Our customers move palletised goods between loading dock and storage by hand truck, and can no longer staff their night shifts. We want to build a driverless low-lift pallet truck for them.

1. Volume: 300 a year.
2. Payload: 2,000 kg, centred 600 mm from the load face.
3. Pallets: 800 x 1,200 mm to EN 13698-1, entered from the 800 mm end. There are two openings, 227.5 mm wide and 100 mm high, beside a 145 mm middle block, with no boards across the floor. Lift the pallet at least 80 mm clear, within 3 s.
4. Size: at most 1,850 mm long, 1,050 mm wide and 2,350 mm high. At most 620 kg empty, for the service lifts.
5. Turning: within a radius of 1,550 mm, measured at the truck's outermost point.
6. Driving: 1.5 m/s laden on level, dry indoor concrete. Climb and hold on 5% ramps up to 5 m long. Cross 8 mm steps at floor joints. Stop within 1.2 m, laden, from full speed.
7. Navigation: no floor marks or reflectors. It must see over a load 1,500 mm tall, pallet included. The height at which it looks must be settable over 200 mm at installation.
8. Safety: ISO 3691-4.
9. Energy: 6 h between charges, driving half the time, half of that laden, with 40 lifts an hour. It charges itself at our dock, whose two sprung contacts meet its left side, one 56 mm above the other, midpoint 310 mm above the floor, 60 A. It also takes a hand-plugged charger.
10. Cost: at most EUR 15,000 in parts and labour, and EUR 20,000 for all tooling.
11. Our shop: sheet metal and welding, with a small machine room. Welded brackets land within 2 mm of their place, and no machine takes a whole frame.

# The design

**Two tonnes on a light truck**

The mass limit settles the layout. A counterbalanced truck needs no wheels under the load, but 1,850 mm less 1,220 mm of fork leaves 630 mm of body. With the axle right at the load face and the body's centre 315 mm ahead of it, balance takes 2,000 x 600 / 315 = 3,800 kg. So rollers go under the load, which the open pallet bottom allows.

Each fork is 173 mm wide, with its top at 85 mm, and the pair measures 550 mm across. That leaves 25 mm beside the outer blocks and 29.5 mm beside the middle one.

The drive wheel stands 245 mm ahead of the load face and the roller bogies 950 mm behind it, so the wheelbase is 1,195 mm. I take 550 kg as the truck's mass, centred about 70 mm ahead of the load face. Lowered, the bogies carry (2,000 x 845 + 550 x 175) / 1,195 = 1,495 kg, or 7.3 kN each. Raised, the rollers swing forward and this becomes 7.6 kN. Two rollers per bogie take 3.8 kN each, against a rating of 750 kg. The bogie also rocks 6 degrees over floor joints.

**Lifting heel and tips alike**

At the heel, bell cranks below and links above form a parallelogram that keeps the heel wall upright through 120 mm of lift. The cranks also push a rod under each fork, and the rod swings the roller arm down. The floor load acts 150 mm from the arm's pivot and the rod 32 mm from it, so the rod carries 7.3 x 150 / 32 = 34 kN. A plain 40 x 25 mm bar, 859 mm between pins, buckles at 146 kN. The adjusting screw in it brings that down to an estimated 100 kN, still well above the 41 kN at the relief valve. The screw levels each fork from below.

The forks are S355 channels, folded from 6 mm sheet. The arm pulls on its pin 40 mm below the channel's centroid, which gives 1.4 kN·m. An evenly spread payload and the floor load add about 0.35 kN·m. With a second moment of 0.52 x 10^6 mm4, the lower edge of the plain channel sees about 170 MPa, half of yield. The hardest-pressed bushes are at the heel. The one in the rod's eye sees 34,000 / (25 x 30) = 45 MPa, which a dry composite bush stands at this slow swing.

**One oil pressure, three jobs**

The forks rise as far as the lifting device moves, so it must push payload plus fork frame, about 21 kN. An electric screw could do that. I choose a 50 mm hydraulic cylinder because its pressure also measures the load. It needs 107 bar, and the relief valve opens at 130. A bought pack of 6 l/min lifts at 51 mm/s.

That pressure solves the drive wheel's problem. Empty, only 4.6 kN rests on the front of the truck. Springs stiff enough for good grip when laden would lift the castors off the floor, and springs that suit the empty truck leave too little grip under load. So two coil springs give 2.8 kN, and two 16 mm rams on the lift's pressure add 4.3 kN. With the drive unit's own weight of 0.8 kN, the wheel carries 3.6 kN empty and 7.9 kN laden.

The brake works the same way. Its springs give 8 N·m, which is 8 x 20 / 0.115 = 1.4 kN at the tyre. Lift pressure raises this to 20 N·m, or 3.5 kN, where a stop in the booster ends it. Applied empty, that would take a tyre friction of 0.97 and lock the wheel, which carries only 3.6 kN. Two pressure transmitters, at the cylinder and at the brake, let the safety controller notice a failed hose.

A pump that runs on at the end of the stroke would trap relief pressure and upset both rams and brake. In the last 3 mm the piston therefore bares an overflow port to the tank.

**Room for the wheel to turn**

A motor lying beside the wheel reaches 38 + 190 + 57 = 285 mm from the steering axis with its brake. Turning 90 degrees each way, it sweeps 570 mm of depth, and with the heel behind it the body passes 630 mm. So the motor stands upright on the steering axis, over a bought 20:1 wheel gearbox, and the unit turns within a radius of 142 mm.

Traction: rolling at 2% takes 500 N, against 97 / 0.115 = 840 N rated. A 5% ramp takes 1,750 N, or 201 N·m at the wheel, against 380 N·m peak, for a few seconds. The gearbox is rated for 400 N·m.

Steering: scrubbing on the spot takes about 7.9 kN x 0.7 x 20 mm = 110 N·m. A 400 W servo with a 40:1 gearbox and a 4.8:1 gear pair gives 207 N·m at 90 degrees/s. The slewing bearing's static rating is 76.8 kN.

**Frames that are welded, not machined**

Brackets stray by 2 mm and no machine takes the frame, so I let the joints absorb it. Pivots are reamed in line after welding. Shim packs on the lugs take up the sideways stray. The suspension's guide posts stand in seats that float 2.5 mm each way until the carrier has lined them up, and then their screws are tightened.

The drive frame is laser-cut S355 plate on a 10 mm bulkhead. Skirt, flanks and mast are S235 sheet, and the front cover is DC01. The sloping deck has too many curves to fold. An injection tool of that size would swallow the tooling budget, so it is vacuum-formed ABS, 3.1 mm thick, on one simple tool. Pins are 42CrMo4 bar, and those at the rods' ends and the roller arms' pivots are hardened.

**Seeing, charging and wiring**

A lidar on the mast looks over the load. Four screws in slots set the mast's height over 250 mm. Two safety scanners look out between skirt and bumper, and a contact edge backs them up. No scanner looks behind, so the truck goes forks first at 0.3 m/s at most, with a laser in each fork tip.

The battery is lithium iron phosphate, 51.2 V and 90 Ah, or 4.61 kWh. Webs, mast and leads leave its case no room beyond 464 x 155 x 300 mm, so it is built from dense round cells of 15 Ah, 33 mm across and 140 mm long. Twelve by eight of them, 34.5 mm apart, take 414 x 276 mm, which leaves about 45 mm at one side for fuse and protection. A changeover contactor keeps the dock contacts dead while the hand socket is in use. Most of the electronics sit in the bays beside the drive unit, on aluminium plates that lead their heat to the bulkhead. Leads cross the suspension in free spans, and hang in loops at the mast and at the lift.

**Order of work**

Castors, power pack and cylinder go onto the drive frame first. The drive unit then slides in from the front, with its spring nuts wound down. The finished fork frame is pinned on next, followed by electronics, bumper, flanks, deck and mast. The battery goes in near the end, then skirt and front cover. For service, cover and battery come off forward. Once the skirt is off, so does the bumper, which bares the wheel.

**Against the brief**

- Payload: the pieces worked out above stand it at rest. Fatigue isn't shown: at 40 lifts an hour, it must be worked out before release for the forks' lower edges and for the welds where cheeks and ribs end. The rest of the load path is to be calculated too, and tested laden.
- Pallet fit: met. The pallet clears the floor by at least 102 mm, where the overflow port opens, within 2.4 s.
- Size: met, at 1,655 mm long, 923 mm wide over the charging contacts, and 2,100 mm high with the mast raised.
- Mass: 550 kg is an estimate; to be weighed.
- Turning: met, 1,385 mm at the nose with forks lowered.
- Speed: met nose first, at the 1.5 m/s to which the drive is limited; the motor could reach 1.69 m/s. Forks first, the truck is held to 0.3 m/s.
- Ramps: driving is met, and the brake's springs alone hold 5.6%. Clearance over the crest is to be tested.
- Steps: the suspension moves 12 mm each way. Lowered, the fork cheeks stand only 10 mm off the floor, so the controller keeps them raised on every trip, and lowers them only to enter or leave a pallet. From rest, with two load rollers against an 8 mm step, the truck would need 2 x 3.8 x 0.74 = 5.6 kN, and the drive's peak is 3.3 kN. So the controller must back off and take the step on the run, at a speed still to be worked out. To be tested.
- Stopping: 0.82 m of braking plus 0.3 m for a 0.2 s response, or 1.12 m. It needs a tyre friction of 0.44. A brake of 24 N·m would put 24 x 20 = 480 N·m through a gearbox rated for 400, and a broken gearbox would leave the truck without any brake. So the booster stops at 20 N·m, which makes 20 x 20 = 400 N·m. From the motor's full 1.69 m/s the truck would then need 1.04 + 0.34 = 1.38 m, so the drive is limited to 1.5 m/s before any truck drives laden. By the same sum, 1.2 m takes at least 18.3 N·m, so the brake's scatter, up and down, is to be tested as well as the stop. Down a 5% ramp only 3.5 - 1.25 = 2.2 kN slows the truck, and 1.3 + 0.3 = 1.6 m misses the limit. There the controller must hold it to about 1.2 m/s, for 0.82 + 0.24 = 1.06 m; that limit isn't set yet.
- Navigation view: met. The lidar's window starts 1,794 mm up at the lowest setting, and a lifted 1,500 mm load reaches 1,605 mm.
- ISO 3691-4: to be tested and assessed.
- Running time: met by my sum. I reckon 620 W on average: 300 for driving, 50 for lifting, 130 for controls and lamps, 105 for starts, 25 for steering and 10 for raising the empty forks. For the starts I count 40 laden and 40 empty trips an hour, each with two starts to full speed: 40 x 2 x (2.9 + 0.6) = 280 kJ, or 78 W at the wheel and 105 W from the battery. Emptied in 6 h, 60 Ah would give only 512 W. The 90 Ah give 768 W, which leaves 19% in reserve until the cells wear. How often the truck starts and steers is my guess, so the running time is to be tested.
- Dock and hand charger: contact positions met; charging to be tested.
- Cost: not costed; parts, labour and tooling must be priced for 300 trucks a year before release. Folded sheet, the formed deck and bought drive parts serve it. Brushing the edges of long blanks by hand works against it.

design.py (build123d, millimetres) builds the pieces and their assembly, and ends with product, the parts list, where each made piece names the folder of its shop programs. Its other words: bodies: what moves as one, the first standing still; joins: how the copies of a body hold; joints: a tree, each at 0 in the pose drawn; stops: copies that meet at the end of a range; loops: pins that close a linkage; couples: gears, screws, belts and cables; rolls: how it runs on the floor; springs: their two ends; cables: drawn only; order: each copy with the way it comes from, and how far; show: about six seconds of the product at work; along: threaded on before the wire is fixed; carries: the load of its use; yearly: how many are made in a year; spec: the ratings, loads, sizes and flows of such a product; drives: what moves each axis; tools: tool points with their payload; unit: two parts of one bought reducer or screw. Part 1 of 5:

FILE: design.py
"""Driverless low-lift pallet truck, 2,000 kg, with its forks and mast lowered.

x runs across the truck, y along the forks from the heel wall's load face, z up from the floor.
Flat pieces are drawn lying on XY, as they are cut; PLACES stands them up.
"""
import functools
import math

from build123d import *


def sin(a):
    return math.sin(math.radians(a))


def cos(a):
    return math.cos(math.radians(a))


def polar(r, a):
    return (r * cos(a), r * sin(a))


SIDES = (1, -1)  # the truck's left, then its right
X, Y, Z = (1, 0, 0), (0, 1, 0), (0, 0, 1)
FRONT, DOWN = (0, -1, 0), (0, 0, -1)
CLEAR = {3: 3.4, 4: 4.5, 5: 5.5, 6: 6.6, 8: 9, 10: 11}  # clearance holes by thread
PITCH = {3: 0.5, 4: 0.7, 5: 0.8, 6: 1, 8: 1.25, 10: 1.5, 12: 1, 20: 1.5, 22: 1.5, 48: 1.5}
# Cut edges that a hand meets are broken: small pieces are tumbled and long plates chamfered; the heel ribs and the blanks of long formed pieces are brushed by hand
EDGE_BREAK = 0.3
STRAY = 2  # how far a welded lug, rib or ledge may stand off its place
SINK = {4: 9, 6: 13.5, 8: 18}  # countersinks by thread
TAP_DEPTH, WEB_TAP = 15, 16  # of blind M6 threads
PLAY, PRESS, BEARING_PRESS = 0.04, 0.05, 0.015  # off a pin that runs in a bush; on a bush and a bearing that are pressed in

# Outline of the body: a bow, a short flat and a round corner each side
HALF_W, NOSE_Y, BACK_Y = 420, -395, -88
BOW_R, BOW_ANGLE, CORNER_R = 1100, 20, 40
BOW_FLAT = (HALF_W - CORNER_R - (BOW_R - CORNER_R) * sin(BOW_ANGLE)) / cos(BOW_ANGLE)
CORNER_Y = NOSE_Y + BOW_R - (BOW_R - CORNER_R) * cos(BOW_ANGLE) + BOW_FLAT * sin(BOW_ANGLE)

# Covers
COVER_T, COVER_LOW, COVER_TOP = 2, 227, 1150
RETURN_Y, LOW_RETURN_Y, RETURN_STEP = -255, -220, (545, 590)  # the cover reaches further back below the step
FLANK_T, FLANK_Y = 3, (-284, -80)
FLANK_X = HALF_W - COVER_T - FLANK_T
VENT_AT, VENT_SLOT, VENT_PITCH, VENT_SLOTS = (-256, 340), (38, 6), 12, 11  # (y, z) of the grille in the cover's right return, beside the power pack
SKIRT_T, SKIRT_Z = 3, (115, 225)
BUMPER_T, BUMPER_TOP, BUMPER_OUT, BUMPER_BACK = 15, 72, 17, -94
BAND_T, BAND_LOW = 3, 38
GUARD_T, GUARD_BACK = 3, -104  # round the drive wheel, behind the skirt
GUARD_LEG_TOP, GUARD_ARC, GUARD_WINDOW = 120, 80, (18, 135, 205)  # degrees each way from the nose; the window: degrees, from z, to z
EDGE_DEPTH, EDGE_H = 20, 30
PANEL_SCREW_Z, SKIRT_SCREW_Z = (420, 760, 1100), 170
CHARGER_AT, CHARGER_SIZE = (-212, 310), (124, 130, 42)  # y, z; along y, z and x
CHARGER_SCREWS = [(a * 30, b * 52) for a in SIDES for b in SIDES]
CONTACT_SIZE, CONTACT_PITCH, CONTACT_SCREW, CONTACT_SUNK, CONTACT_R = (94, 32, 6), 56, 24, 3, 7
CONTACT_Z = CHARGER_SIZE[2] - CONTACT_SUNK
CONTACT_SLEEVE, CONTACT_HOLE = 12, 12.2  # each stud clamps its contact on a brass sleeve, so no plastic lies in the joint
LARGE_WASHER, NUT_H, CABLE_LUG = (6.4, 18, 1.6), 5.2, (1.5, 14, 20)  # all M6; the lug: sheet, reach, barrel

# Deck
DECK_TOP, DECK_BACK, DECK_WALL, DECK_DRAFT, DECK_R, DECK_CREASE_R = 1310, -78, 3.1, 3, 8, 20
DECK_GAP = 2  # under its rim: posts, top plate and flanks together stray by up to so much
WING_AT, WING_YAW, WING_SLOPE = (275, -357, 1182), 14, 34
CONSOLE_PLAN, CONSOLE_Z, CONSOLE_DRAFT, CONSOLE_SLOPE = [(175, -98), (145, -352)], (1180, 1328), 6, 29
CONSOLE = Plane((0, -264, 1287), x_dir=X, z_dir=(0, -sin(CONSOLE_SLOPE), cos(CONSOLE_SLOPE)))
SCOOP = Plane((0, -366, 1183), x_dir=X, z_dir=(0, -sin(38), cos(38)))
SCOOP_SIZE, SCOOP_SHIFT, SCOOP_FLARE = (120, 130, 36), -42, 45
WINGS = {s: Plane((s * WING_AT[0], *WING_AT[1:]), x_dir=(cos(WING_YAW), s * sin(WING_YAW), 0),
                  z_dir=(s * sin(WING_YAW) * sin(WING_SLOPE), -cos(WING_YAW) * sin(WING_SLOPE), cos(WING_SLOPE))) for s in SIDES}
DECK_POSTS = [(s * x, -116) for s in SIDES for x in (215, 385)]
DECK_POST_D, DECK_POST_H = 16, DECK_TOP - DECK_WALL - COVER_TOP
DECK_BOSS_D, DECK_BOSSES = 20, [(s * 330, -320) for s in SIDES]  # bonded under the wings, to hold the front down
DECK_BOSS_H = (-DECK_WALL - WINGS[1].to_local_coords(Vector(*DECK_BOSSES[0], COVER_TOP)).Z) / cos(WING_SLOPE)
PANEL_HOLE = 22.3
STOP_SEATS = [WINGS[s].location * Pos(s * 100, 180) for s in SIDES] + [SCOOP.location * Rot(0, 0, 90)]
BUTTON_SEATS = [WINGS[1].location * Pos(x, 85) for x in (5, 70)] + [WINGS[-1].location * Pos(x, 85) for x in (-5, 55)]
KEY_SEAT, SOUNDER_SEAT = WINGS[1].location * Pos(5, 160), WINGS[-1].location * Pos(-65, 120)
DISPLAY_BEZEL, DISPLAY_WINDOW = (196, 128, 6), (170, 102)
DISPLAY_SCREWS = [(a * 92, b * 52) for a in SIDES for b in SIDES]
STRIP_T, STRIP_LEAD_D, STRIP_FROM_X, STRIP_TO_Y, STRIP_BELOW = 4, 6, 100, -145, (7, 26)  # the last: measured down from the wing
STRIP_LEAD_X, STRIP_LEAD_AT = HALF_W - 5, (-200, 1242)  # behind the light strips

# Mast
MAST_W, MAST_D, MAST_T, MAST_R, MAST_Z = 160, 84, 2, 6, (790, 1777)
MAST_BACK_T, MAST_TRAVEL, MAST_GAP = 5, 250, 2
MAST_SCREWS, NUT_PLATE_T, NUT_PLATE_RIM = [(s * 45, z) for s in SIDES for z in (845, 885)], 8, 15
HEAD_W, HEAD_FRONT, HEAD_BROW, HEAD_T, HEAD_R, HEAD_LOW = 206, -228, 1698, 3, 5, 1665
HEAD_TOP, CHIN_ANGLE, CHIN_L = MAST_Z[1] + HEAD_T, 45, 62
CHIN = Plane((0, HEAD_FRONT, HEAD_BROW), x_dir=X, z_dir=(0, -cos(CHIN_ANGLE), -sin(CHIN_ANGLE))).location * Pos(0, -CHIN_L / 2)
PLUG_HOLE, PLUG_Z, LIDAR_PLUG_Y = 20, 1735, -155  # a hole that passes an M12 plug
CAMERA_SIZE, CAMERA_SCREW_X = (136, 34, 26), 80
LIDAR_Y, LIDAR_D, LIDAR_H, LIDAR_BASE, LIDAR_SCREW = -178, 76, 70, 84, 35
LAMP_Z, LAMP_DIP, LAMP_WINDOW_Z, LAMP_WINDOW, LAMP_SCREW_X = 1560, 42, 1550, (84, 150), 20
ANTENNA_Z, GRIP_SLOT_Z = 1365, 1205

# Drive frame, behind the covers
BULKHEAD_T = 10
INNER_Y = BACK_Y - BULKHEAD_T
MAST_FRONT = INNER_Y - MAST_D
WEB_X, WEB_T, WEB_FRONT, WEB_FOOT = 247, 10, -345, -262
WEB_WINDOWS = [(-205, -115, 335, 490), (-305, -130, 572, 630), (-325, -125, 650, 755), (-315, -120, 820, 1120)]
CASTOR_DECK_Z, CASTOR_DECK_T = SKIRT_Z[0], 10
TOP_T, SHELF_Z, SHELF_T, SHELF_WINDOW = 8, 772, 10, 130
WEB_ACCESS, SHELF_ACCESS = 44, 36  # holes on the axes of the lower frame pins, for reamer, pin and pliers, and of the guide posts
TOP_Z = COVER_TOP - TOP_T
POST_W, POST_Y = 16, (-270, -106)
POST_Z = CASTOR_DECK_Z + CASTOR_DECK_T
LUG_T, LUG_BELOW, LUG_ABOVE, LUG_AHEAD = 10, 33, 92, 37
LEDGE_T, LEDGE_Z, LEDGE_AHEAD, SPRING_LEDGE_X = 15, (250, 545), 62, 167
# Each guide post stands in two seats that float on the ledges: the carrier's sleeves line them up, and then their screws are tightened
SEAT_T, SEAT_R, SEAT_EAR, SEAT_BORE, SEAT_SCREWS = 15, 33, 26, 30.2, [(0, s * 42) for s in SIDES]
SEAT_Z, SEAT_SET_ANGLE = (LEDGE_Z[0] + LEDGE_T, LEDGE_Z[1] - SEAT_T), 225
LEDGE_HOLE, LEDGE_SCREW_HOLE, SEAT_WASHER = 46, 15, (10.5, 25, 4)  # the holes leave post, circlip and screws 2.5 to move each way
HOIST_AT, HOIST_HOLE, HOIST_RIM, HOIST_FOOT = (-56, 1100), 28, 28, 60  # (y, z) of two lifting lugs behind the webs, over the centre of gravity
EDGE_LEAD_X = WEB_X + WEB_T + 20
BUMPER_SCREWS = [(s * (WEB_X + WEB_T / 2), y) for s in SIDES for y in (-125, -180, -235)]
CASTOR_AT, CASTOR_D, CASTOR_W, CASTOR_TRAIL, CASTOR_PLATE, CASTOR_ROOM = (345, -170), 75, 45, 20, 84, 64
CASTOR_SCREWS = [(a * 32, b * 32) for a in SIDES for b in SIDES]
SCANNER_AT, SCANNER_TURN, SCANNER_W, SCANNER_H, SCANNER_D = (340, -288), 20, 80, 52, 62
SCANNER_SCREWS = [polar(46, a) for a in (45, 135, 225, 315)]

# Forks and heel
FORK_L, FORK_W, FORK_H, FORK_T, FORK_R, FORK_TOP = 1220, 173, 60, 6, 14, 85
FORK_SPREAD = 550  # over the forks: 25 a side inside the outer blocks of an 800 x 1,200 pallet to EN 13698-1, 29.5 beside the middle one
FORK_X = (FORK_SPREAD - FORK_W) / 2
CHANNEL_END, TIP_START, TIP_ROOT, TIP_HALF = 765, 1052, 1110, 45  # under the pallet
CHEEK_T, CHEEK_OUT, CHEEK_LAP = 10, FORK_W / 2 - FORK_T, 62
TIP_BAND_T, TIP_BAND_R, TIP_BAND_LOW = 4, 8, 35
TIP_TAPER = math.degrees(math.atan((CHEEK_OUT - TIP_HALF) / (FORK_L - TIP_ROOT)))
# The band's legs carry the tip: they butt on the cheeks' ends and are welded to them over their whole height
TIP_BAND_LEG = [(CHEEK_OUT - 2, TIP_ROOT + TIP_BAND_T * sin(TIP_TAPER)), (TIP_HALF - 1, FORK_L - 1)]
FORK_LASER_Y, FORK_LASER_SIZE, FORK_LASER_SCREW, FORK_LASER_PLUG = 1190, (50, 40, 32), 17, (0, -20, -23)
HEEL_HALF, HEEL_D, HEEL_T, HEEL_R, HEEL_LOW, HEEL_TOP, HEEL_FLANGE_LOW = 400, 76, 8, 18, 30, 824, 125
RIB_T, RIB_GAP, RIB_FOOT, CAP_T, CAP_SCREW_Y = 15, 36, 260, 6, -41  # RIB_GAP: from the fork's middle to a rib, and to a pivot lug
HEEL_ACCESS = 30  # holes on the axes of the upper pins, for reamer and pin; plugs close those in the flanges
BEAM_T, BEAM_LOW = 10, 745
PALLET_CAMERA_AT, PALLET_CAMERA_SIZE, PALLET_CAMERA_SCREW = (80, 600), (100, 34, 36), 60  # upright beside the cylinder, it sees a pallet's whole face over the forks' tips
PALLET_SENSORS = [(s * 40, 57) for s in SIDES]  # they face an EUR pallet's middle block: 145 wide, at z 22 to 100 on the floor and 7 to 85 on the forks
CONDUIT_D, CONDUIT_WALL, CONDUIT_Y = 14, 1.5, (10, 760)  # in each fork's inner corner; it passes an M8 plug
CONDUIT_IN = FORK_T + FORK_R - (FORK_R - CONDUIT_D / 2) * cos(45)
LEAD_Y, LEAD_Z, LEAD_COVER, LEAD_GROOVE = 935, 68, (336, 30, FORK_T), (304, 4)  # past the roller arm the laser's lead lies under a cover, outside the cheek
LEAD_SCREWS, LEAD_SLOTS = [(k * 105, -9) for k in (-1, 0, 1)], [(40, 15), (24, 12)]  # the slots: at the conduit and at the tip
SEAL_DEPTH = -BACK_Y - HEEL_D - 1  # a soft strip keeps fingers out of the gap behind the heel
FLAG_X, FLAG_Z, FLAG_SIZE = -70, 530, (HEEL_D - HEEL_T, 30, 10)  # it ends flush with the flanges, SENSOR_GAP short of the lift sensors

# Lift linkage as (y, z): a parallelogram at the heel, and a push rod to the roller arm in each fork
STROKE, LINK_REACH = 120, 180
ROCKER, LINK_HEEL = (-45, 98), (-45, 620)
LINK = (-LINK_REACH, STROKE / 2)  # from a heel pivot to its pivot on the drive frame
FRAME_PIVOTS = [(y + LINK[0], z + LINK[1]) for y, z in (ROCKER, LINK_HEEL)]
CRANK, ARM_PIVOT, ARM_CRANK, ARM_REACH = (-23, -39), (800, 30), (-9, 32), (150, 11)
ROD_HEEL = (ROCKER[0] + CRANK[0], ROCKER[1] + CRANK[1])
ROD_TIP = (ARM_PIVOT[0] + ARM_CRANK[0], ARM_PIVOT[1] + ARM_CRANK[1])
BOGIE = (ARM_PIVOT[0] + ARM_REACH[0], ARM_PIVOT[1] + ARM_REACH[1])
ROD_L = math.dist(ROD_HEEL, ROD_TIP)
ROD_SLOPE = math.degrees(math.atan2(ROD_TIP[1] - ROD_HEEL[1], ROD_TIP[0] - ROD_HEEL[0]))
LINK_L, LINK_SLOPE = math.hypot(*LINK), math.degrees(math.atan2(LINK[1], LINK[0]))
BOGIE_TILTS = (7.7, 15.5, 23.4, 31.8, 40.7, 50.6)  # how far the floor turns a bogie on its arm, at each sixth of the stroke
PIN_D, HEAVY_PIN_D, SHAFT_D = 20, 25, 30
BUSH_OD, BUSH_FLANGE = {20: 23, 25: 28, 30: 34}, {20: (30, 1.5), 25: (35, 1.5), 30: (42, 2)}
CLIP = {20: (19, 1.2, 4, 2.6), 25: (23.9, 1.2, 4.4, 3), 30: (28.6, 1.5, 5, 3.5)}  # DIN 471: groove, thickness, lug, back
CLIP_PLAY, PIN_END, LEAD_IN = 0.5, 3.5, 1  # beside each shim pack; beyond a groove; chamfer
CLIP_OUT = STRAY + CLIP_PLAY  # from a lug's outer face to the circlip's groove
CRANK_T, CRANK_GAP, CRANK_BOSS, CRANK_THROAT_R, CRANK_SET_ANGLE = 15, 33, (30, 26, 22), 14, -30
CRANK_PIN_ANGLE, CRANK_PIN_REACH = -50, 65  # the spring pin's hole keeps clear of the throat and of the hub's loaded side
CRANK_OUT = CRANK_GAP / 2 + CRANK_T
# Shim packs lie on both faces of each welded lug, rib and cheek. Picked at fitting, they take up its stray either way, and leave CLIP_PLAY a side
SHIM_OD = {20: 28, 25: 35, 30: 42}  # DIN 988
LINK_SHIM, ROCKER_SHIM = (RIB_GAP - CRANK_OUT - BUSH_FLANGE[d][1] - CLIP_PLAY for d in (PIN_D, SHAFT_D))
LINK_T, BOSS_D = 15, 38
ARM_T, ARM_OUT, EYE_R, ARM_PIN_ANGLES, ARM_PIN_REACH = 20, CHEEK_OUT - CHEEK_T - STRAY - CLIP_PLAY, 20, (205, 80), 45  # drilled through, so that a punch drives the spring pins out
BOGIE_OUT = ARM_OUT - ARM_T - BUSH_FLANGE[HEAVY_PIN_D][1] - CLIP_PLAY
BOGIE_T, BOGIE_H, ROLLER_PITCH, BOGIE_ROCK = 10, 44, 110, 6  # it rocks so far over a 10 mm step
ROLLER_D, ROLLER_W, ROLLER_BEARING = 2 * BOGIE[1], 70, (20, 28.6, 47, 14)
ROLLER_SHIM = BOGIE_OUT - BOGIE_T - ROLLER_W / 2
SPRING_PIN, ARM_SPRING_PIN, SHAFT_PIN = (5, 40), (6, 40), (8, 50)
ROD_W, ROD_H, ROD_TUBE_L = 40, 25, 2 * BOGIE_OUT
EYE_W, EYE_L, EYE_H, EYE_BOSS, EYE_TAP, EYE_BUSH_L = 32, 70, 32, 21, 34, 30
ROD_THREAD, ROD_NUT, ADJUSTER_HEX, ADJUSTER_L, ADJUSTER_GAP, ROD_SOCKET_L = 20, (30, 10), (27, 14), 102, 6, 100
ADJUSTER_Z = EYE_L + ROD_NUT[1] + ADJUSTER_GAP + ADJUSTER_HEX[1] / 2  # along the rod from the heel pin
ROD_SOCKET_Z = 2 * ADJUSTER_Z - EYE_L
CYLINDER_AT, CYLINDER_CLOSED, CYLINDER_PORT, PORT_REACH = (-48, 390), 325, 55, 56  # the port's face stands in front of the bulkhead, for the spanner
CYLINDER_TOP = (CYLINDER_AT[0], CYLINDER_AT[1] + CYLINDER_CLOSED)
PORT_Y, PORT_Z = CYLINDER_AT[0] - PORT_REACH, CYLINDER_AT[1] + CYLINDER_PORT
CYLINDER_LUG_T, CYLINDER_EYE_W, PORT_HOLE = 12, 30, 50
CYLINDER_LUG_X = CYLINDER_EYE_W / 2 + STRAY + CLIP_PLAY
PISTON_Z = (60, 91)  # its two edges above the lower pin, lowered
PORT_D, PORT_TAP, OIL_WAY, RELIEF_BAR = 16.7, 12, 6, 130  # G 3/8, DN6; the rated load needs 107 bar, and 115 with friction
# In the stroke's last 3 mm the piston bares an overflow port to the tank: a pump that runs on can't build up pressure against the end stop
OVERFLOW_WAY = 3
OVERFLOW_PORT = PISTON_Z[0] + STROKE - OVERFLOW_WAY / 2
OVERFLOW_Z = CYLINDER_AT[1] + OVERFLOW_PORT
GAUGE_D, GAUGE_TAP, GAUGE_L = 13.2, 12, 52  # G 1/4 pressure transmitters, on the cylinder and on the brake
GAUGE_PORT, GAUGE_REACH, GAUGE_HOLE = CYLINDER_PORT + 55, 44, 36
ELBOW_OUT, BRANCH_OUT, NIPPLE, PILOT_WAY = 34, 20, (10, 12), 4  # the main hose and the DN4 pilot line leave the elbow so far from the port
PIN_SPANS = {"frame": 2 * (RIB_GAP + LUG_T), "heel": 2 * (RIB_GAP + RIB_T), "arm": 2 * CHEEK_OUT, "cylinder": 2 * (CYLINDER_LUG_X + CYLINDER_LUG_T),
             "rocker": 2 * (FORK_X + RIB_GAP + RIB_T), "post": SEAT_Z[1] + SEAT_T - SEAT_Z[0]}

# Steered drive unit, about the steering axis
STEER_Y, SWING_R = -245, 142
WHEEL_D, WHEEL_W, WHEEL_SCREWS = 230, 75, [polar(45, 72 * k) for k in range(5)]
AXLE_Z = WHEEL_D / 2
IDLER_X, HELICAL_RATIO, BEVEL_RATIO, HELICAL_Z = 67.5, 70 / 20, 40 / 7, (244, 262)
MODULE, RING_TEETH, PINION_TEETH, BACKLASH = 2.5, 96, 20, 0.15
RING_Z, RING_W, RING_BORE, RING_SEAT = 285, 20, 160, 3
SLEW_D, SLEW_OD, SLEW_H, SLEW_RACE, SLEW_SINK = 90, 210, 25, 147.5, 8.6
SLEW_Z = RING_Z + RING_W - RING_SEAT
INNER_SCREWS, OUTER_SCREWS = ([polar(r, 15 + 30 * k) for k in range(12)] for r in (56, 93.5))
HUB_D, HUB_T, HUB_BORE, HUB_SPIGOTS = 132, 8, 50, (20, 6)
CARRIER_Z, CARRIER_T, CARRIER_BORE, CARRIER_SINK = SLEW_Z + SLEW_H + HUB_T, 20, 80, (14, 9)
CARRIER_TOP = CARRIER_Z + CARRIER_T
CARRIER_OUTLINE = [(242, -42), (242, 95), (170, 136), (-170, 136), (-242, 95), (-242, -42), (-90, -128), (90, -128)]
MESH = MODULE * (RING_TEETH + PINION_TEETH) / 2
STEER_ANGLE, ENCODER_ANGLE = 30, 150
STEER_PILOT, STEER_SCREWS = 60, [polar(50, a) for a in (45, 135, 225, 315)]
ENCODER_PILOT, ENCODER_SCREWS, ENCODER_SHAFT = 32, [polar(37, a) for a in (45, 135, 225, 315)], 12
PINION_W, PINION_Z, ENCODER_PINION_W, ENCODER_HUB = 24, RING_Z - 2, 12, (26, 26)
ENCODER_PINION_Z, END_WASHER, ENCODER_WASHER, ENCODER_SHOULDER, ENCODER_TAP = RING_Z + 6, (6.4, 30, 3), (4.3, 20, 2), 15, 13
KEYED_D, KEYWAY_PLAY = 20, 0.05  # D10, in a hub that slides on
KEYS = {20: (6, 20, 3.5, 2.8), 12: (4, 16, 2.5, 1.8)}  # DIN 6885 by shaft: width, length, depth in the shaft and in the hub
TRIP_R, TRIP_PIN, LIMIT_R = 111, (6, 24), 113
STEER_RANGE = 90
LIMIT_TURN = STEER_RANGE + 360 / RING_TEETH  # the trip pin comes under a limit switch one tooth past each end of the range
TRIP_AT, LIMITS = polar(TRIP_R, -LIMIT_TURN), [polar(LIMIT_R, a) for a in (0, -2 * LIMIT_TURN)]
MOTOR_D, MOTOR_L, MOTOR_FLANGE, MOTOR_SCREWS = 140, 190, (180, 12), [polar(80, a) for a in (45, 135, 225, 315)]
SERVO_SOCKETS = [(-10, s * 14) for s in SIDES]
# The brake's springs alone give 1.4 kN at the tyre: that holds the laden truck on a 5 % slope, and stops the empty one without lifting its rollers.
# Lift pressure over 15 bar adds up to 2.1 kN, where a stop in the booster spares the gearbox; the safety controller watches that this pressure reaches the brake
BRAKE_D, BRAKE_L, BRAKE_SCREWS, TACHO_SCREWS = 128, 48.4, [polar(56, a) for a in (90, 210, 330)], [(36, 0), (-36, 0)]
BRAKE_FLANGE, BRAKE_PORT_Z, RELEASE_HOLES = 9, 33, [polar(52, a) for a in (60, 240)]  # two M6 screws in these holes free the brake for towing
BRAKE_GAUGE_ANGLE, BRAKE_GAUGE_R, BRAKE_GALLERY = 300, 70, (80, 92, 6)
MOTOR_KEY_Z = (-32, MOTOR_L + BRAKE_FLANGE + 11)
TACHO_SHAFT, TACHO_H, TACHO_HUB, TACHO_COLLAR = 12, 36, 20, (28, 10)
GUIDE_X, SPRING_TRAVEL = 200, 12
SLEEVE_D, SLEEVE_SEAT, SLEEVE_TOP_D, SLEEVE_BORE, SLEEVE_BUSH = 48, 45, 46, 32, 30
SLEEVE_COLLAR, SLEEVE_RELIEF, SLEEVE_THREAD_L = 3, (45.7, 4), 50  # from the carrier up
SLEEVE_Z = (SEAT_Z[0] + SEAT_T + SPRING_TRAVEL, SEAT_Z[1] - SPRING_TRAVEL)
# Each spring stands on a nut. Wound down, it leaves the spring free, 3 mm under the post's seat; wound up, it sets the preload and follows tyre wear
SPRING_WIRE, SPRING_D, SPRING_COILS, SPRING_FREE, SPRING_FITTED = 10, 70, 7, 152, 131
SPRING_NUT, SPRING_SEAT = (75, 13), SEAT_Z[1] - SPRING_FITTED  # DIN 1804
# Two rams on the lift's pressure shift the payload's share from the castors to the drive wheel: 3.6 kN on it empty, 7.9 kN laden
RAM_AT, RAM_D, RAM_BARREL, RAM_FLANGE, RAM_SCREWS = (212, 63), 16, (28, 110), (56, 8), [(s * 21, 0) for s in SIDES]
RAM_FLOOR, RAM_STROKE, RAM_PORT_Z, RAM_HOLE, THICK_WASHER = 12, 30, (20, 38), 11, (6.4, 17, 3)

# Battery, hydraulics and controls
BATTERY_SIZE, BATTERY_EAR = (464, 155, 300), 3
# Isolator and charging socket stand at (y, z) on the left flank, where no load covers them
ISOLATOR_AT, ISOLATOR_FLANGE, ISOLATOR_BODY, ISOLATOR_POLE = (-218, 1030), 70, (46, 70, 62), (12, 51)
ISOLATOR_SCREWS, SPINDLE, KNOB_SEAT, KNOB_HOLE = [(a * 29, b * 29) for a in SIDES for b in SIDES], (8, 5), 10, 66  # the spindle's square end; the flank comes off over the knob
ISOLATOR_PLATE_T, ISOLATOR_PLATE_H = 8, 84
INLET_AT, INLET_FLANGE, INLET_HOLE, INLET_DEPTH, INLET_SCREWS = (-185, 412), 56, 38, 40, [(a * 22, b * 22) for a in SIDES for b in SIDES]  # for charging by hand
BATTERY_POLES = [*[(140, ISOLATOR_AT[0] - WEB_FRONT - s * ISOLATOR_POLE[0]) for s in SIDES], (200, 45), (120, 45)]  # plus, minus, charge, data
BATTERY_SCREWS = [(s * (WEB_X + WEB_T / 2), z) for s in SIDES for z in (830, 1030)]
BAY_X, PLATE_W, PLATE_T = 328, 128, 10
POWER_PLATE_Z, CONTROL_PLATE_Z, PACK_PLATE_Z = (280, 1130), (660, 1130), (180, 650)
PACK_Z, PACK_SCREWS = 435, [(a * 40, b * 20) for a in SIDES for b in SIDES]
PACK_BLOCK, PACK_TERMINAL, VALVE_COIL = (110, 90, 112), (16, 140, 118), (36, 45)
PACK_PORTS = [(PACK_BLOCK[0] / 2, v, 45) for v in (0, 32)]  # pressure, return
DEVICE_FLANGE, DEVICE_EAR, SOCKET = 3, 14, (16, 14)
DEVICES = {  # width, height, depth; sockets across and up
    "Traction drive": ((120, 170, 75), (3, 3)), "Steering drive": ((100, 120, 50), (3, 3)), "Contactor": ((56, 60, 70), (2, 2)),
    "Main fuse": ((120, 72, 35), (5, 3)), "Converter": ((90, 100, 42), (3, 2)), "Computer": ((120, 130, 62), (4, 2)),
    "Safety controller": ((120, 100, 75), (5, 4)), "Network switch": ((120, 80, 30), (3, 2)), "Junction box": ((80, 80, 22), (3, 3)),
    "Charge contactor": ((72, 60, 70), (3, 2)), "Socket fuse": ((40, 60, 25), (1, 2))}
POWER_DEVICES = [("Traction drive", 0, 520), ("Steering drive", 0, 700), ("Contactor", -32, 825), ("Contactor", 32, 825), ("Main fuse", 0, 925), ("Converter", 0, 1044),
                 ("Charge contactor", -26, 350), ("Socket fuse", 40, 350)]
CONTROL_DEVICES = [("Computer", 0, 762), ("Safety controller", 0, 915)]
SWITCH_AT, FAN_AT, JUNCTION_AT, LOOP_HOLE = (70, 712), (-165, 1020), (-84, 680), (-105, 600)  # the switch: under the battery, open to the front
JUNCTION_SCREWS = [(a * 30, b * 30) for a in SIDES for b in SIDES]
TAB_SIZE, TAB_HOLE, GRIP_H, GRIP_PITCH = (46, 36, 4), 26, 10, (10, 11)  # strain relief at the ends of the two hanging loops
FAN_W, FAN_T, FAN_SCREWS = 80, 25, [(a * 35.75, b * 35.75) for a in SIDES for b in SIDES]
BOARD_SIZE, BOARD_Z, STANDOFF_H = (120, 100, 1.6), 1050, 8
BOARD_SCREWS = [(a * 55, b * 45) for a in (-1, 0, 1) for b in SIDES]
BOARD_PLUGS = {name: (18 * (k % 6 - 2.5), 34 if k < 6 else -34) for k, name in enumerate(
    ("Right light", "Left light", "Sounder", "Spot lamp", "Buttons", "Fan", "Supply", "Valve", "Pump", "Bus", "Fork down", "Fork up"))}
SENSOR_D, SENSOR_L, SENSOR_GAP = 12, 45, 2

BASE = (Align.CENTER, Align.CENTER, Align.MIN)
HANG = (Align.CENTER, Align.CENTER, Align.MAX)


# Sketches and features that several pieces share
def plan(out, back):
    """The body's outline, so far outside the front cover's face, closed at y = back."""
    bow = ((BOW_R + out) * sin(BOW_ANGLE), NOSE_Y + BOW_R - (BOW_R + out) * cos(BOW_ANGLE))
    turn = (HALF_W - CORNER_R + (CORNER_R + out) * sin(BOW_ANGLE), CORNER_Y - (CORNER_R + out) * cos(BOW_ANGLE))
    with BuildSketch() as outline:
        with BuildLine():
            ThreePointArc((-bow[0], bow[1]), (0, NOSE_Y - out), bow)
            for s in SIDES:
                Line((s * bow[0], bow[1]), (s * turn[0], turn[1]))
                RadiusArc((s * turn[0], turn[1]), (s * (HALF_W + out), CORNER_Y), -s * (CORNER_R + out))
                Line((s * (HALF_W + out), CORNER_Y), (s * (HALF_W + out), back))
            Line((HALF_W + out, back), (-HALF_W - out, back))
        make_face()
    return outline.sketch


def band(out, thickness, back):
    """A strip that follows the outline from out outward, open at the back."""
    with BuildSketch() as strip:
        add(plan(out + thickness, back))
        add(plan(out, back + 1), mode=Mode.SUBTRACT)
    return strip.sketch


def window(u0, u1, v0, v1, radius=0):
    with BuildSketch() as opening:
        with Locations(((u0 + u1) / 2, (v0 + v1) / 2)):
            if radius:
                RectangleRounded(abs(u1 - u0), abs(v1 - v0), radius)
            else:
                Rectangle(abs(u1 - u0), abs(v1 - v0))
    return opening.sketch


def outline(*corners):
    """A polygon through (u, v) or (u, v, radius)."""
    points = [c[:2] for c in corners]
    clockwise = sum(a[0] * b[1] - a[1] * b[0] for a, b in zip(points, points[1:] + points[:1])) < 0
    with BuildSketch() as shape:
        Polygon(*points[::-1 if clockwise else 1], align=None)
        for u, v, radius in (c for c in corners if len(c) == 3):
            fillet(shape.vertices().sort_by_distance((u, v, 0))[0], radius)
    return shape.sketch


def lever(*eyes):
    """The outline of a belt round eyes (centre, radius), which are listed anticlockwise."""
    pairs = list(zip(eyes, eyes[1:] + eyes[:1]))
    normals = [math.degrees(math.atan2(b[1] - a[1], b[0] - a[0]) - math.acos((ra - rb) / math.dist(a, b))) for (a, ra), (b, rb) in pairs]
    with BuildSketch() as shape:
        with BuildLine():
            for k, ((a, ra), (b, rb)) in enumerate(pairs):
                Line(Vector(a) + Vector(polar(ra, normals[k])), Vector(b) + Vector(polar(rb, normals[k])))
                CenterArc(a, ra, normals[k - 1], (normals[k] - normals[k - 1]) % 360)
        make_face()
    return shape.sketch


def channel(width, depth, wall, radius):
    """A folded U with its back on v = 0 and its legs toward -v."""
    top = (Align.CENTER, Align.MAX)
    with BuildSketch() as section:
        RectangleRounded(width, 3 * depth, radius + wall, align=top)
        with Locations((0, -wall)):
            RectangleRounded(width - 2 * wall, 3 * depth, radius, align=top, mode=Mode.SUBTRACT)
        Rectangle(2 * width, depth, align=top, mode=Mode.INTERSECT)
    return section.sketch


def gear(teeth):
    """Involute spur teeth of 20 degrees, one of them on +u."""
    pitch = MODULE * teeth / 2
    base, tip, root = pitch * cos(20), pitch + MODULE, pitch - 1.25 * MODULE
    involute = lambda r: math.degrees(math.sqrt(max(r / base, 1) ** 2 - 1) - math.acos(min(base / r, 1)))
    half = lambda r: 90 / teeth - math.degrees(BACKLASH / 2 / pitch) + involute(pitch) - involute(r)
    low = max(base, root)
    with BuildSketch() as wheel:
        with BuildLine():
            for a in (360 * k / teeth for k in range(teeth)):
                for s in SIDES:
                    ThreePointArc(*[polar(r, a + s * half(r)) for r in (low, pitch, tip)])
                    if root < low:
                        Line(polar(root, a + s * half(low)), polar(low, a + s * half(low)))
                CenterArc((0, 0), tip, a - half(tip), 2 * half(tip))
                CenterArc((0, 0), root, a + half(low), 360 / teeth - 2 * half(low))
        make_face()
    return wheel.sketch


def holes(d, points):
    with BuildSketch() as pattern:
        with Locations(*points):
            Circle(d / 2)
    return pattern.sketch


def shifted(points, at, turn=0):
    return [(at[0] + u * cos(turn) - v * sin(turn), at[1] + u * sin(turn) + v * cos(turn)) for u, v in points]


def facing(point, way, clock=None):
    """A place whose z points this way."""
    return Plane(point, x_dir=clock, z_dir=way).location


def cut_edges(body, wall):
    """The sharp edges round both skins of a sheet, but for those of its round holes. The brush rounds them; they are drawn as chamfers"""
    sides = {}
    for face in body.faces():
        for edge in face.edges():
            sides.setdefault(edge, []).append(face.normal_at(edge @ 0.5))
    return [edge for edge, normals in sides.items() if normals[0].get_angle(normals[-1]) > 10 and not edge.is_closed and abs(edge.length - wall) > 0.1]


def blind(d, depth):
    """A drilled hole with its point, from z = 0 down."""
    with BuildPart() as hole:
        with BuildSketch(Plane.XZ):
            add(outline((0, 0), (d / 2, 0), (d / 2, -depth), (0, -depth - 0.3 * d)))
        revolve()
    return hole.part


def tapped(d, depth):
    """A blind thread from z = 0 down, drilled three pitches deeper."""
    with BuildPart() as hole:
        add(blind(round(d - PITCH[d] + 0.01, 1), depth + 3 * PITCH[d]))
        Cylinder(d / 2, depth, align=HANG)
    return hole.part


def turned(*profile):
    """A body of revolution about z through (radius, z)."""
    with BuildPart() as body:
        with BuildSketch(Plane.XZ):
            add(outline(*profile))
        revolve()
    return body.part


def keyway(d):
    """The seat of a DIN 6885 key in a shaft of this diameter, centred on z = 0, facing +x."""
    width, length, depth, _ = KEYS[d]
    with BuildPart() as seat:
        with BuildSketch(Plane.YZ.offset(d / 2 - depth)):
            SlotOverall(length, width, rotation=90)
        extrude(amount=width)
    return seat.part


def keyed_bore(d):
    width, _, _, rise = KEYS[d]
    with BuildSketch() as bore:
        Circle(d / 2)
        Rectangle(d / 2 + rise, width + KEYWAY_PLAY, align=(Align.MIN, Align.CENTER))
    return bore.sketch


def ears(name):
    """The four fixing holes of a boxed device."""
    (w, h, _), _ = DEVICES[name]
    return [(a * (w / 2 - 10), b * (h + DEVICE_EAR) / 2) for a in SIDES for b in SIDES]


def sockets(name):
    (w, h, _), (across, up) = DEVICES[name]
    return [((i + 0.5) * w / across - w / 2, (j + 0.5) * h / up - h / 2) for j in range(up) for i in range(across)]


def plate_screws(span):
    return [(s * (PLATE_W / 2 - 12), z) for s in SIDES for z in (span[0] + 12, span[1] - 12)]


# Drive frame: a weldment of laser-cut plates
def make_bulkhead():
    with BuildPart() as part:
        with BuildSketch():
            add(window(-FLANK_X, FLANK_X, BUMPER_TOP, COVER_TOP))
            for s in SIDES:
                between_lugs = (s * (FORK_X - RIB_GAP), s * (FORK_X + RIB_GAP))
                add(window(*between_lugs, 0, ROCKER[1] + STROKE + 22, 8), mode=Mode.SUBTRACT)  # bell cranks
                add(window(*between_lugs, LINK_HEEL[1] - 20, LINK_HEEL[1] + STROKE + 20, 8), mode=Mode.SUBTRACT)  # upper links
            (x, low), (_, high) = MAST_SCREWS[:2]
            with Locations(*[(s * x, (low + high + MAST_TRAVEL) / 2) for s in SIDES]):  # the mast's height is set in these slots
                SlotOverall(high - low + MAST_TRAVEL + 8, CLEAR[8], rotation=90, mode=Mode.SUBTRACT)
            for k, length in enumerate((46, 68, 68, 46)):  # fan grille
                with Locations((FAN_AT[0], FAN_AT[1] + 17 * (k - 1.5))):
                    SlotOverall(length, BULKHEAD_T, mode=Mode.SUBTRACT)
            add(holes(PORT_HOLE, [(0, PORT_Z), (0, OVERFLOW_Z)]), mode=Mode.SUBTRACT)  # the cylinder's ports
            add(holes(GAUGE_HOLE, [(0, CYLINDER_AT[1] + GAUGE_PORT)]), mode=Mode.SUBTRACT)
            add(holes(PLUG_HOLE, [LOOP_HOLE]), mode=Mode.SUBTRACT)
            add(holes(SENSOR_D, [(FLAG_X, FLAG_Z), (FLAG_X, FLAG_Z + STROKE)]), mode=Mode.SUBTRACT)
            add(holes(6, shifted(plate_screws(POWER_PLATE_Z), (BAY_X, 0)) + shifted(plate_screws(CONTROL_PLATE_Z) + plate_screws(PACK_PLATE_Z), (-BAY_X, 0))), mode=Mode.SUBTRACT)
            add(holes(5, shifted(ears("Network switch"), SWITCH_AT)), mode=Mode.SUBTRACT)
            add(holes(4, shifted(FAN_SCREWS, FAN_AT)), mode=Mode.SUBTRACT)
        extrude(amount=BULKHEAD_T)
    return part.part


def make_web():
    with BuildPart() as part:
        with BuildSketch():
            add(outline((INNER_Y, BUMPER_TOP), (WEB_FOOT, BUMPER_TOP), (WEB_FOOT, CASTOR_DECK_Z, 8), (WEB_FRONT, CASTOR_DECK_Z), (WEB_FRONT, TOP_Z), (INNER_Y, TOP_Z)))
            for opening in WEB_WINDOWS:
                add(window(*opening, 20), mode=Mode.SUBTRACT)
            add(holes(WEB_ACCESS, FRAME_PIVOTS[:1]), mode=Mode.SUBTRACT)  # a window lies over the upper pin
        extrude(amount=WEB_T)
        with Locations(*[facing((y, BUMPER_TOP, WEB_T / 2), FRONT) for x, y in BUMPER_SCREWS if x > 0],
                       *[facing((WEB_FRONT, z, WEB_T / 2), (-1, 0, 0)) for x, z in BATTERY_SCREWS if x > 0]):
            add(tapped(6, WEB_TAP), mode=Mode.SUBTRACT)
    return part.part


def make_pivot_lug():
    reach = INNER_Y - FRAME_PIVOTS[0][0]
    with BuildPart() as part:
        with BuildSketch():
            add(outline((reach, -LUG_BELOW), (reach, LUG_ABOVE), (-LUG_AHEAD, LUG_ABOVE), (-LUG_AHEAD, -LUG_BELOW, 30)))
            Circle(PIN_D / 2, mode=Mode.SUBTRACT)
        extrude(amount=LUG_T)
    return part.part


def ledge(inner_x):
    """A bracket about the guide post, in the corner of web and bulkhead."""
    inner, outer, reach = inner_x - GUIDE_X, WEB_X - GUIDE_X, INNER_Y - STEER_Y
    with BuildPart() as part:
        with BuildSketch():
            add(outline((outer, -LEDGE_AHEAD), (outer, reach), (inner, reach), (inner, -LEDGE_AHEAD, 20)))
            Circle(LEDGE_HOLE / 2, mode=Mode.SUBTRACT)
            add(holes(LEDGE_SCREW_HOLE, SEAT_SCREWS), mode=Mode.SUBTRACT)
        extrude(amount=LEDGE_T)
    return part.part


def make_ledge():
    """It lies on both lower pivot lugs."""
    return ledge(FORK_X - RIB_GAP - LUG_T - 2)


def make_spring_ledge():
    with BuildPart() as part:
        add(ledge(SPRING_LEDGE_X))
        extrude(holes(RAM_HOLE, [(RAM_AT[0] - GUIDE_X, RAM_AT[1])]), LEDGE_T, mode=Mode.SUBTRACT)  # wide, so that the ram's plunger finds its own place
    return part.part


def make_post_seat():
    """The sleeve stops on it, and the upper one bears the spring."""
    with BuildPart() as part:
        with BuildSketch() as flange:
            Circle(SEAT_R)
            SlotCenterPoint((0, 0), SEAT_SCREWS[0], SEAT_EAR)
            fillet([v for v in flange.vertices() if abs(v.X) < SEAT_EAR and abs(v.Y) < SEAT_R], 6)
            Circle(SEAT_BORE / 2, mode=Mode.SUBTRACT)
            add(holes(10, SEAT_SCREWS), mode=Mode.SUBTRACT)
        extrude(amount=SEAT_T)
        with Locations(facing((0, 0, SEAT_T / 2), (*polar(1, SEAT_SET_ANGLE), 0))):
            Cylinder(4, SEAT_R + 1, align=BASE, mode=Mode.SUBTRACT)  # M8, for the guide post's set screw
    return part.part


def make_isolator_plate():
    """It is welded between the two left corner posts, behind the flank."""
    with BuildPart() as part:
        with BuildSketch():
            with Locations((sum(POST_Y) / 2, ISOLATOR_AT[1])):
                Rectangle(POST_Y[1] - POST_Y[0] - POST_W, ISOLATOR_PLATE_H)
            add(holes(PANEL_HOLE, [ISOLATOR_AT]), mode=Mode.SUBTRACT)
            add(holes(5, shifted(ISOLATOR_SCREWS, ISOLATOR_AT)), mode=Mode.SUBTRACT)
        extrude(amount=ISOLATOR_PLATE_T)
    return part.part


def make_lifting_lug():
    root = BACK_Y - HOIST_AT[0]
    with BuildPart() as part:
        with BuildSketch():
            add(outline((root, -HOIST_FOOT), (HOIST_RIM, -HOIST_RIM / 2, 20), (HOIST_RIM, HOIST_RIM, 25), (root, HOIST_RIM)))
            Circle(HOIST_HOLE / 2, mode=Mode.SUBTRACT)
        extrude(amount=LUG_T)
    return part.part


def make_castor_deck():
    with BuildPart() as part:
        with BuildSketch():
            add(plan(-COVER_T - 0.5, INNER_Y))
            add(window(WEB_X + WEB_T, HALF_W, NOSE_Y, 0), mode=Mode.INTERSECT)
            add(holes(CLEAR[8], shifted(CASTOR_SCREWS, CASTOR_AT)), mode=Mode.SUBTRACT)
            add(holes(SCANNER_D + 3, [SCANNER_AT]), mode=Mode.SUBTRACT)
            add(holes(CLEAR[4], shifted(SCANNER_SCREWS, SCANNER_AT, SCANNER_TURN)), mode=Mode.SUBTRACT)
            add(holes(PLUG_HOLE, [(EDGE_LEAD_X, STEER_Y)]), mode=Mode.SUBTRACT)  # the contact edge's lead
        extrude(amount=CASTOR_DECK_T)
    return part.part


def make_battery_shelf():
    with BuildPart() as part:
        with BuildSketch():
            add(window(-WEB_X, WEB_X, WEB_FRONT, INNER_Y))
            add(window(-SHELF_WINDOW, SHELF_WINDOW, MAST_FRONT, INNER_Y - 12, 8), mode=Mode.SUBTRACT)  # the mast's cables hang through
            add(holes(SHELF_ACCESS, shifted(GUIDES, (0, STEER_Y))), mode=Mode.SUBTRACT)
        extrude(amount=SHELF_T)
    return part.part


def make_top_plate():
    with BuildPart() as part:
        with BuildSketch():
            add(plan(-COVER_T - 0.5, INNER_Y))
            add(window(-FLANK_X, FLANK_X, NOSE_Y, 0), mode=Mode.INTERSECT)
            add(window(-MAST_W / 2 - MAST_GAP, MAST_W / 2 + MAST_GAP, MAST_FRONT - MAST_GAP, 0, 6), mode=Mode.SUBTRACT)
            add(window(-200, 200, -362, -215, 25), mode=Mode.SUBTRACT)
            for s in SIDES:
                add(window(s * 275, s * 385, -300, -145, 25), mode=Mode.SUBTRACT)
            add(holes(CLEAR[6], DECK_BOSSES), mode=Mode.SUBTRACT)
        extrude(amount=TOP_T)
    return part.part


def make_corner_post():
    with BuildPart() as part:
        Box(POST_W, POST_W, TOP_Z - POST_Z, align=BASE)
        with BuildSketch(Plane.YZ):
            add(holes(6, [(0, z - POST_Z) for z in (SKIRT_SCREW_Z, *PANEL_SCREW_Z)]))
        extrude(amount=POST_W, both=True, mode=Mode.SUBTRACT)
    return part.part


def make_deck_post():
    with BuildPart() as part:
        Cylinder(DECK_POST_D / 2, DECK_POST_H, align=BASE)
        with Locations((0, 0, DECK_POST_H)):
            add(tapped(6, TAP_DEPTH), mode=Mode.SUBTRACT)
    return part.part


def make_cable_tab():
    """The rounded end fits the mast's corner, the square one stands on the bulkhead."""
    u, v = TAB_SIZE[0] / 2, TAB_SIZE[1] / 2
    with BuildPart() as part:
        with BuildSketch():
            add(outline((u, -v), (u, v), (-u, v, 7), (-u, -v, 7)))
            Circle(TAB_HOLE / 2, mode=Mode.SUBTRACT)
        extrude(amount=TAB_SIZE[2])
    return part.part


def make_cylinder_lug():
    y, z = CYLINDER_AT
    with BuildPart() as part:
        with BuildSketch():
            add(outline((BACK_Y - y, -150), (BACK_Y - y + 18, -150), (28, -30, 30), (28, 27, 20), (BACK_Y - y, 27)))
            Circle(HEAVY_PIN_D / 2, mode=Mode.SUBTRACT)
        extrude(amount=CYLINDER_LUG_T)
    return part.part


# Bumper, skirt and covers
def make_bumper_plate():
    with BuildPart() as part:
        with BuildSketch():
            add(plan(BUMPER_OUT, BUMPER_BACK))
            add(holes(2 * SWING_R, [(0, STEER_Y)]), mode=Mode.SUBTRACT)
            add(window(-SWING_R, SWING_R, STEER_Y, 0), mode=Mode.SUBTRACT)
            for x, y in ((s * CASTOR_AT[0], CASTOR_AT[1]) for s in SIDES):  # open to the back: bumper and guard slide off forward, and bare the drive wheel
                add(holes(2 * CASTOR_ROOM, [(x, y)]), mode=Mode.SUBTRACT)
                add(window(x - CASTOR_ROOM, x + CASTOR_ROOM, y, 0), mode=Mode.SUBTRACT)
            add(holes(CLEAR[6], BUMPER_SCREWS), mode=Mode.SUBTRACT)
            add(holes(PLUG_HOLE, [(-EDGE_LEAD_X, STEER_Y)]), mode=Mode.SUBTRACT)  # the contact edge's lead
        extrude(amount=BUMPER_T)
    return part.part


def make_bumper_band(edge=EDGE_BREAK):
    with BuildPart() as part:
        extrude(band(BUMPER_OUT, BAND_T, BUMPER_BACK), BUMPER_TOP - BAND_LOW, dir=Z)
        if edge:
            chamfer(cut_edges(part, BAND_T), edge)
    return part.part


def sector(half, z):
    """A level wedge from the steering axis, so many degrees each way from the nose."""
    return Plane.XY.offset(z) * outline((0, STEER_Y), *shifted([polar(2 * SWING_R, a - 90) for a in (-half, 0, half)], (0, STEER_Y)))


def make_wheel_guard():
    """Its legs pass under the pivot lugs; with the skirt off, the window shows the tyre."""
    half, low, high = GUARD_WINDOW
    with BuildPart() as part:
        with BuildSketch() as wall_line:
            SlotCenterPoint((0, 0), (0, STEER_Y), 2 * (SWING_R + GUARD_T))
            SlotCenterPoint((0, 0), (0, STEER_Y), 2 * SWING_R, mode=Mode.SUBTRACT)
            add(window(-HALF_W, HALF_W, NOSE_Y, GUARD_BACK), mode=Mode.INTERSECT)
        extrude(amount=SKIRT_Z[1] - BUMPER_TOP)
        extrude(sector(GUARD_ARC, 0), SKIRT_Z[1], mode=Mode.INTERSECT)
        extrude(wall_line.sketch, GUARD_LEG_TOP - BUMPER_TOP)
        extrude(sector(half, low - BUMPER_TOP), high - low, mode=Mode.SUBTRACT)
    return part.part


def make_skirt(edge=EDGE_BREAK):
    with BuildPart() as part:
        extrude(band(-COVER_T, SKIRT_T, FLANK_Y[1]), SKIRT_Z[1] - SKIRT_Z[0], dir=Z)
        with BuildSketch(Plane.YZ):
            add(holes(CLEAR[6], [(y, SKIRT_SCREW_Z - SKIRT_Z[0]) for y in POST_Y]))
        extrude(amount=2 * HALF_W, both=True, mode=Mode.SUBTRACT)
        if edge:
            chamfer(cut_edges(part, SKIRT_T), edge)
    return part.part

def make_front_cover(edge=EDGE_BREAK):
    low, high = (z - COVER_LOW for z in RETURN_STEP)
    with BuildPart() as part:
        extrude(band(-COVER_T, COVER_T, LOW_RETURN_Y), COVER_TOP - COVER_LOW, dir=Z)
        with BuildSketch(Plane.YZ):
            add(outline((LOW_RETURN_Y, low), (0, low), (0, COVER_TOP), (RETURN_Y, COVER_TOP), (RETURN_Y, high)))
            add(outline((RETURN_Y, 0), (0, 0), (0, 45), (LOW_RETURN_Y, 45)))
            add(holes(CLEAR[6], [(POST_Y[0], z - COVER_LOW) for z in PANEL_SCREW_Z]))
        extrude(amount=2 * HALF_W, both=True, mode=Mode.SUBTRACT)
        with BuildSketch(Plane.YZ):  # room for the charging block
            add(window(CHARGER_AT[0] - CHARGER_SIZE[0] / 2 - 3, 0, -10, CHARGER_AT[1] + CHARGER_SIZE[1] / 2 + 5 - COVER_LOW, 4))
        extrude(amount=2 * HALF_W, mode=Mode.SUBTRACT)
        with BuildSketch(Plane.YZ):  # the grille
            with Locations((VENT_AT[0], VENT_AT[1] - COVER_LOW)):
                with GridLocations(0, VENT_PITCH, 1, VENT_SLOTS):
                    SlotOverall(*VENT_SLOT)
        extrude(amount=-2 * HALF_W, mode=Mode.SUBTRACT)
        if edge:
            chamfer(cut_edges(part, COVER_T), edge)
    return part.part


def flank():
    with BuildPart() as part:
        with BuildSketch():
            add(window(*FLANK_Y, POST_Z, COVER_TOP, 3))
            add(holes(CLEAR[6], [(y, z) for y in POST_Y for z in (SKIRT_SCREW_Z, *PANEL_SCREW_Z)]), mode=Mode.SUBTRACT)
        extrude(amount=FLANK_T)
    return part.part


def make_flank():
    half = VENT_PITCH * VENT_SLOTS / 2
    with BuildPart() as part:
        add(flank())
        with BuildSketch():  # behind the cover's grille
            add(window(POST_Y[0] + POST_W / 2, VENT_AT[0] + VENT_SLOT[0] / 2 + 3, VENT_AT[1] - half, VENT_AT[1] + half, 5))
        extrude(amount=FLANK_T, mode=Mode.SUBTRACT)
    return part.part


def make_charging_flank():
    with BuildPart() as part:
        add(flank())
        with BuildSketch():
            with Locations(CHARGER_AT):
                RectangleRounded(2 * CONTACT_SCREW + 28, CONTACT_PITCH + 28, 8)  # the contacts' studs pass here
            add(holes(CLEAR[6], shifted(CHARGER_SCREWS, CHARGER_AT)))
            add(holes(KNOB_HOLE, [ISOLATOR_AT]))  # for the isolator's knob and the charging socket
            add(holes(INLET_HOLE, [INLET_AT]))
            add(holes(5, shifted(INLET_SCREWS, INLET_AT)))
        extrude(amount=FLANK_T, mode=Mode.SUBTRACT)
    return part.part


CONTACT_SCREWS = [(a * CONTACT_SCREW, b * CONTACT_PITCH / 2) for b in SIDES for a in SIDES]
CHARGER_R, CHARGER_CHAMFER, CONTACT_PLAY = 12, 5, 0.4


def make_charging_block():
    with BuildPart() as part:
        with BuildSketch():
            RectangleRounded(*CHARGER_SIZE[:2], CHARGER_R)
        extrude(amount=CHARGER_SIZE[2])
        chamfer(part.edges().group_by(Axis.Z)[-1], CHARGER_CHAMFER)
        with BuildSketch(Plane.XY.offset(CHARGER_SIZE[2])):
            with GridLocations(0, CONTACT_PITCH, 1, 2):
                RectangleRounded(CONTACT_SIZE[0] + CONTACT_PLAY, CONTACT_SIZE[1] + CONTACT_PLAY, CONTACT_R)
        extrude(amount=-CONTACT_SUNK, mode=Mode.SUBTRACT)
        extrude(holes(CONTACT_HOLE, CONTACT_SCREWS), CHARGER_SIZE[2], mode=Mode.SUBTRACT)
        with Locations(*[facing((u, v, 0), DOWN) for u, v in CHARGER_SCREWS]):
            add(tapped(6, TAP_DEPTH), mode=Mode.SUBTRACT)
    return part.part


def make_charging_contact():
    with BuildPart() as part:
        with BuildSketch():
            RectangleRounded(*CONTACT_SIZE[:2], CONTACT_R)
        extrude(amount=CONTACT_SIZE[2])
        with Locations(*[(s * CONTACT_SCREW, 0, CONTACT_SIZE[2]) for s in SIDES]):
            CounterSinkHole(CLEAR[6] / 2, SINK[6] / 2, counter_sink_angle=90)
    return part.part


def make_contact_sleeve():
    return make_ring(CLEAR[6], CONTACT_SLEEVE, CONTACT_Z)


def creases(body):
    """The sharp edges above the deck's rim."""
    sides = {}
    for face in body.faces():
        for edge in face.edges():
            sides.setdefault(edge, []).append(face.normal_at(edge @ 0.5))
    return [edge for edge, normals in sides.items() if (edge @ 0.5).Z > COVER_TOP + 1 and normals[0].get_angle(normals[-1]) > 10]


def deck_walls(inset):
    with BuildPart() as walls:
        extrude(Plane.XY.offset(COVER_TOP) * plan(-inset, DECK_BACK - inset), DECK_TOP - COVER_TOP - inset, dir=Z, taper=DECK_DRAFT)
        fillet([e for e in walls.edges() if e.center().Y > DECK_BACK - 15 and COVER_TOP + 20 < e.center().Z < DECK_TOP - 20], 14 - inset)
    return walls.part
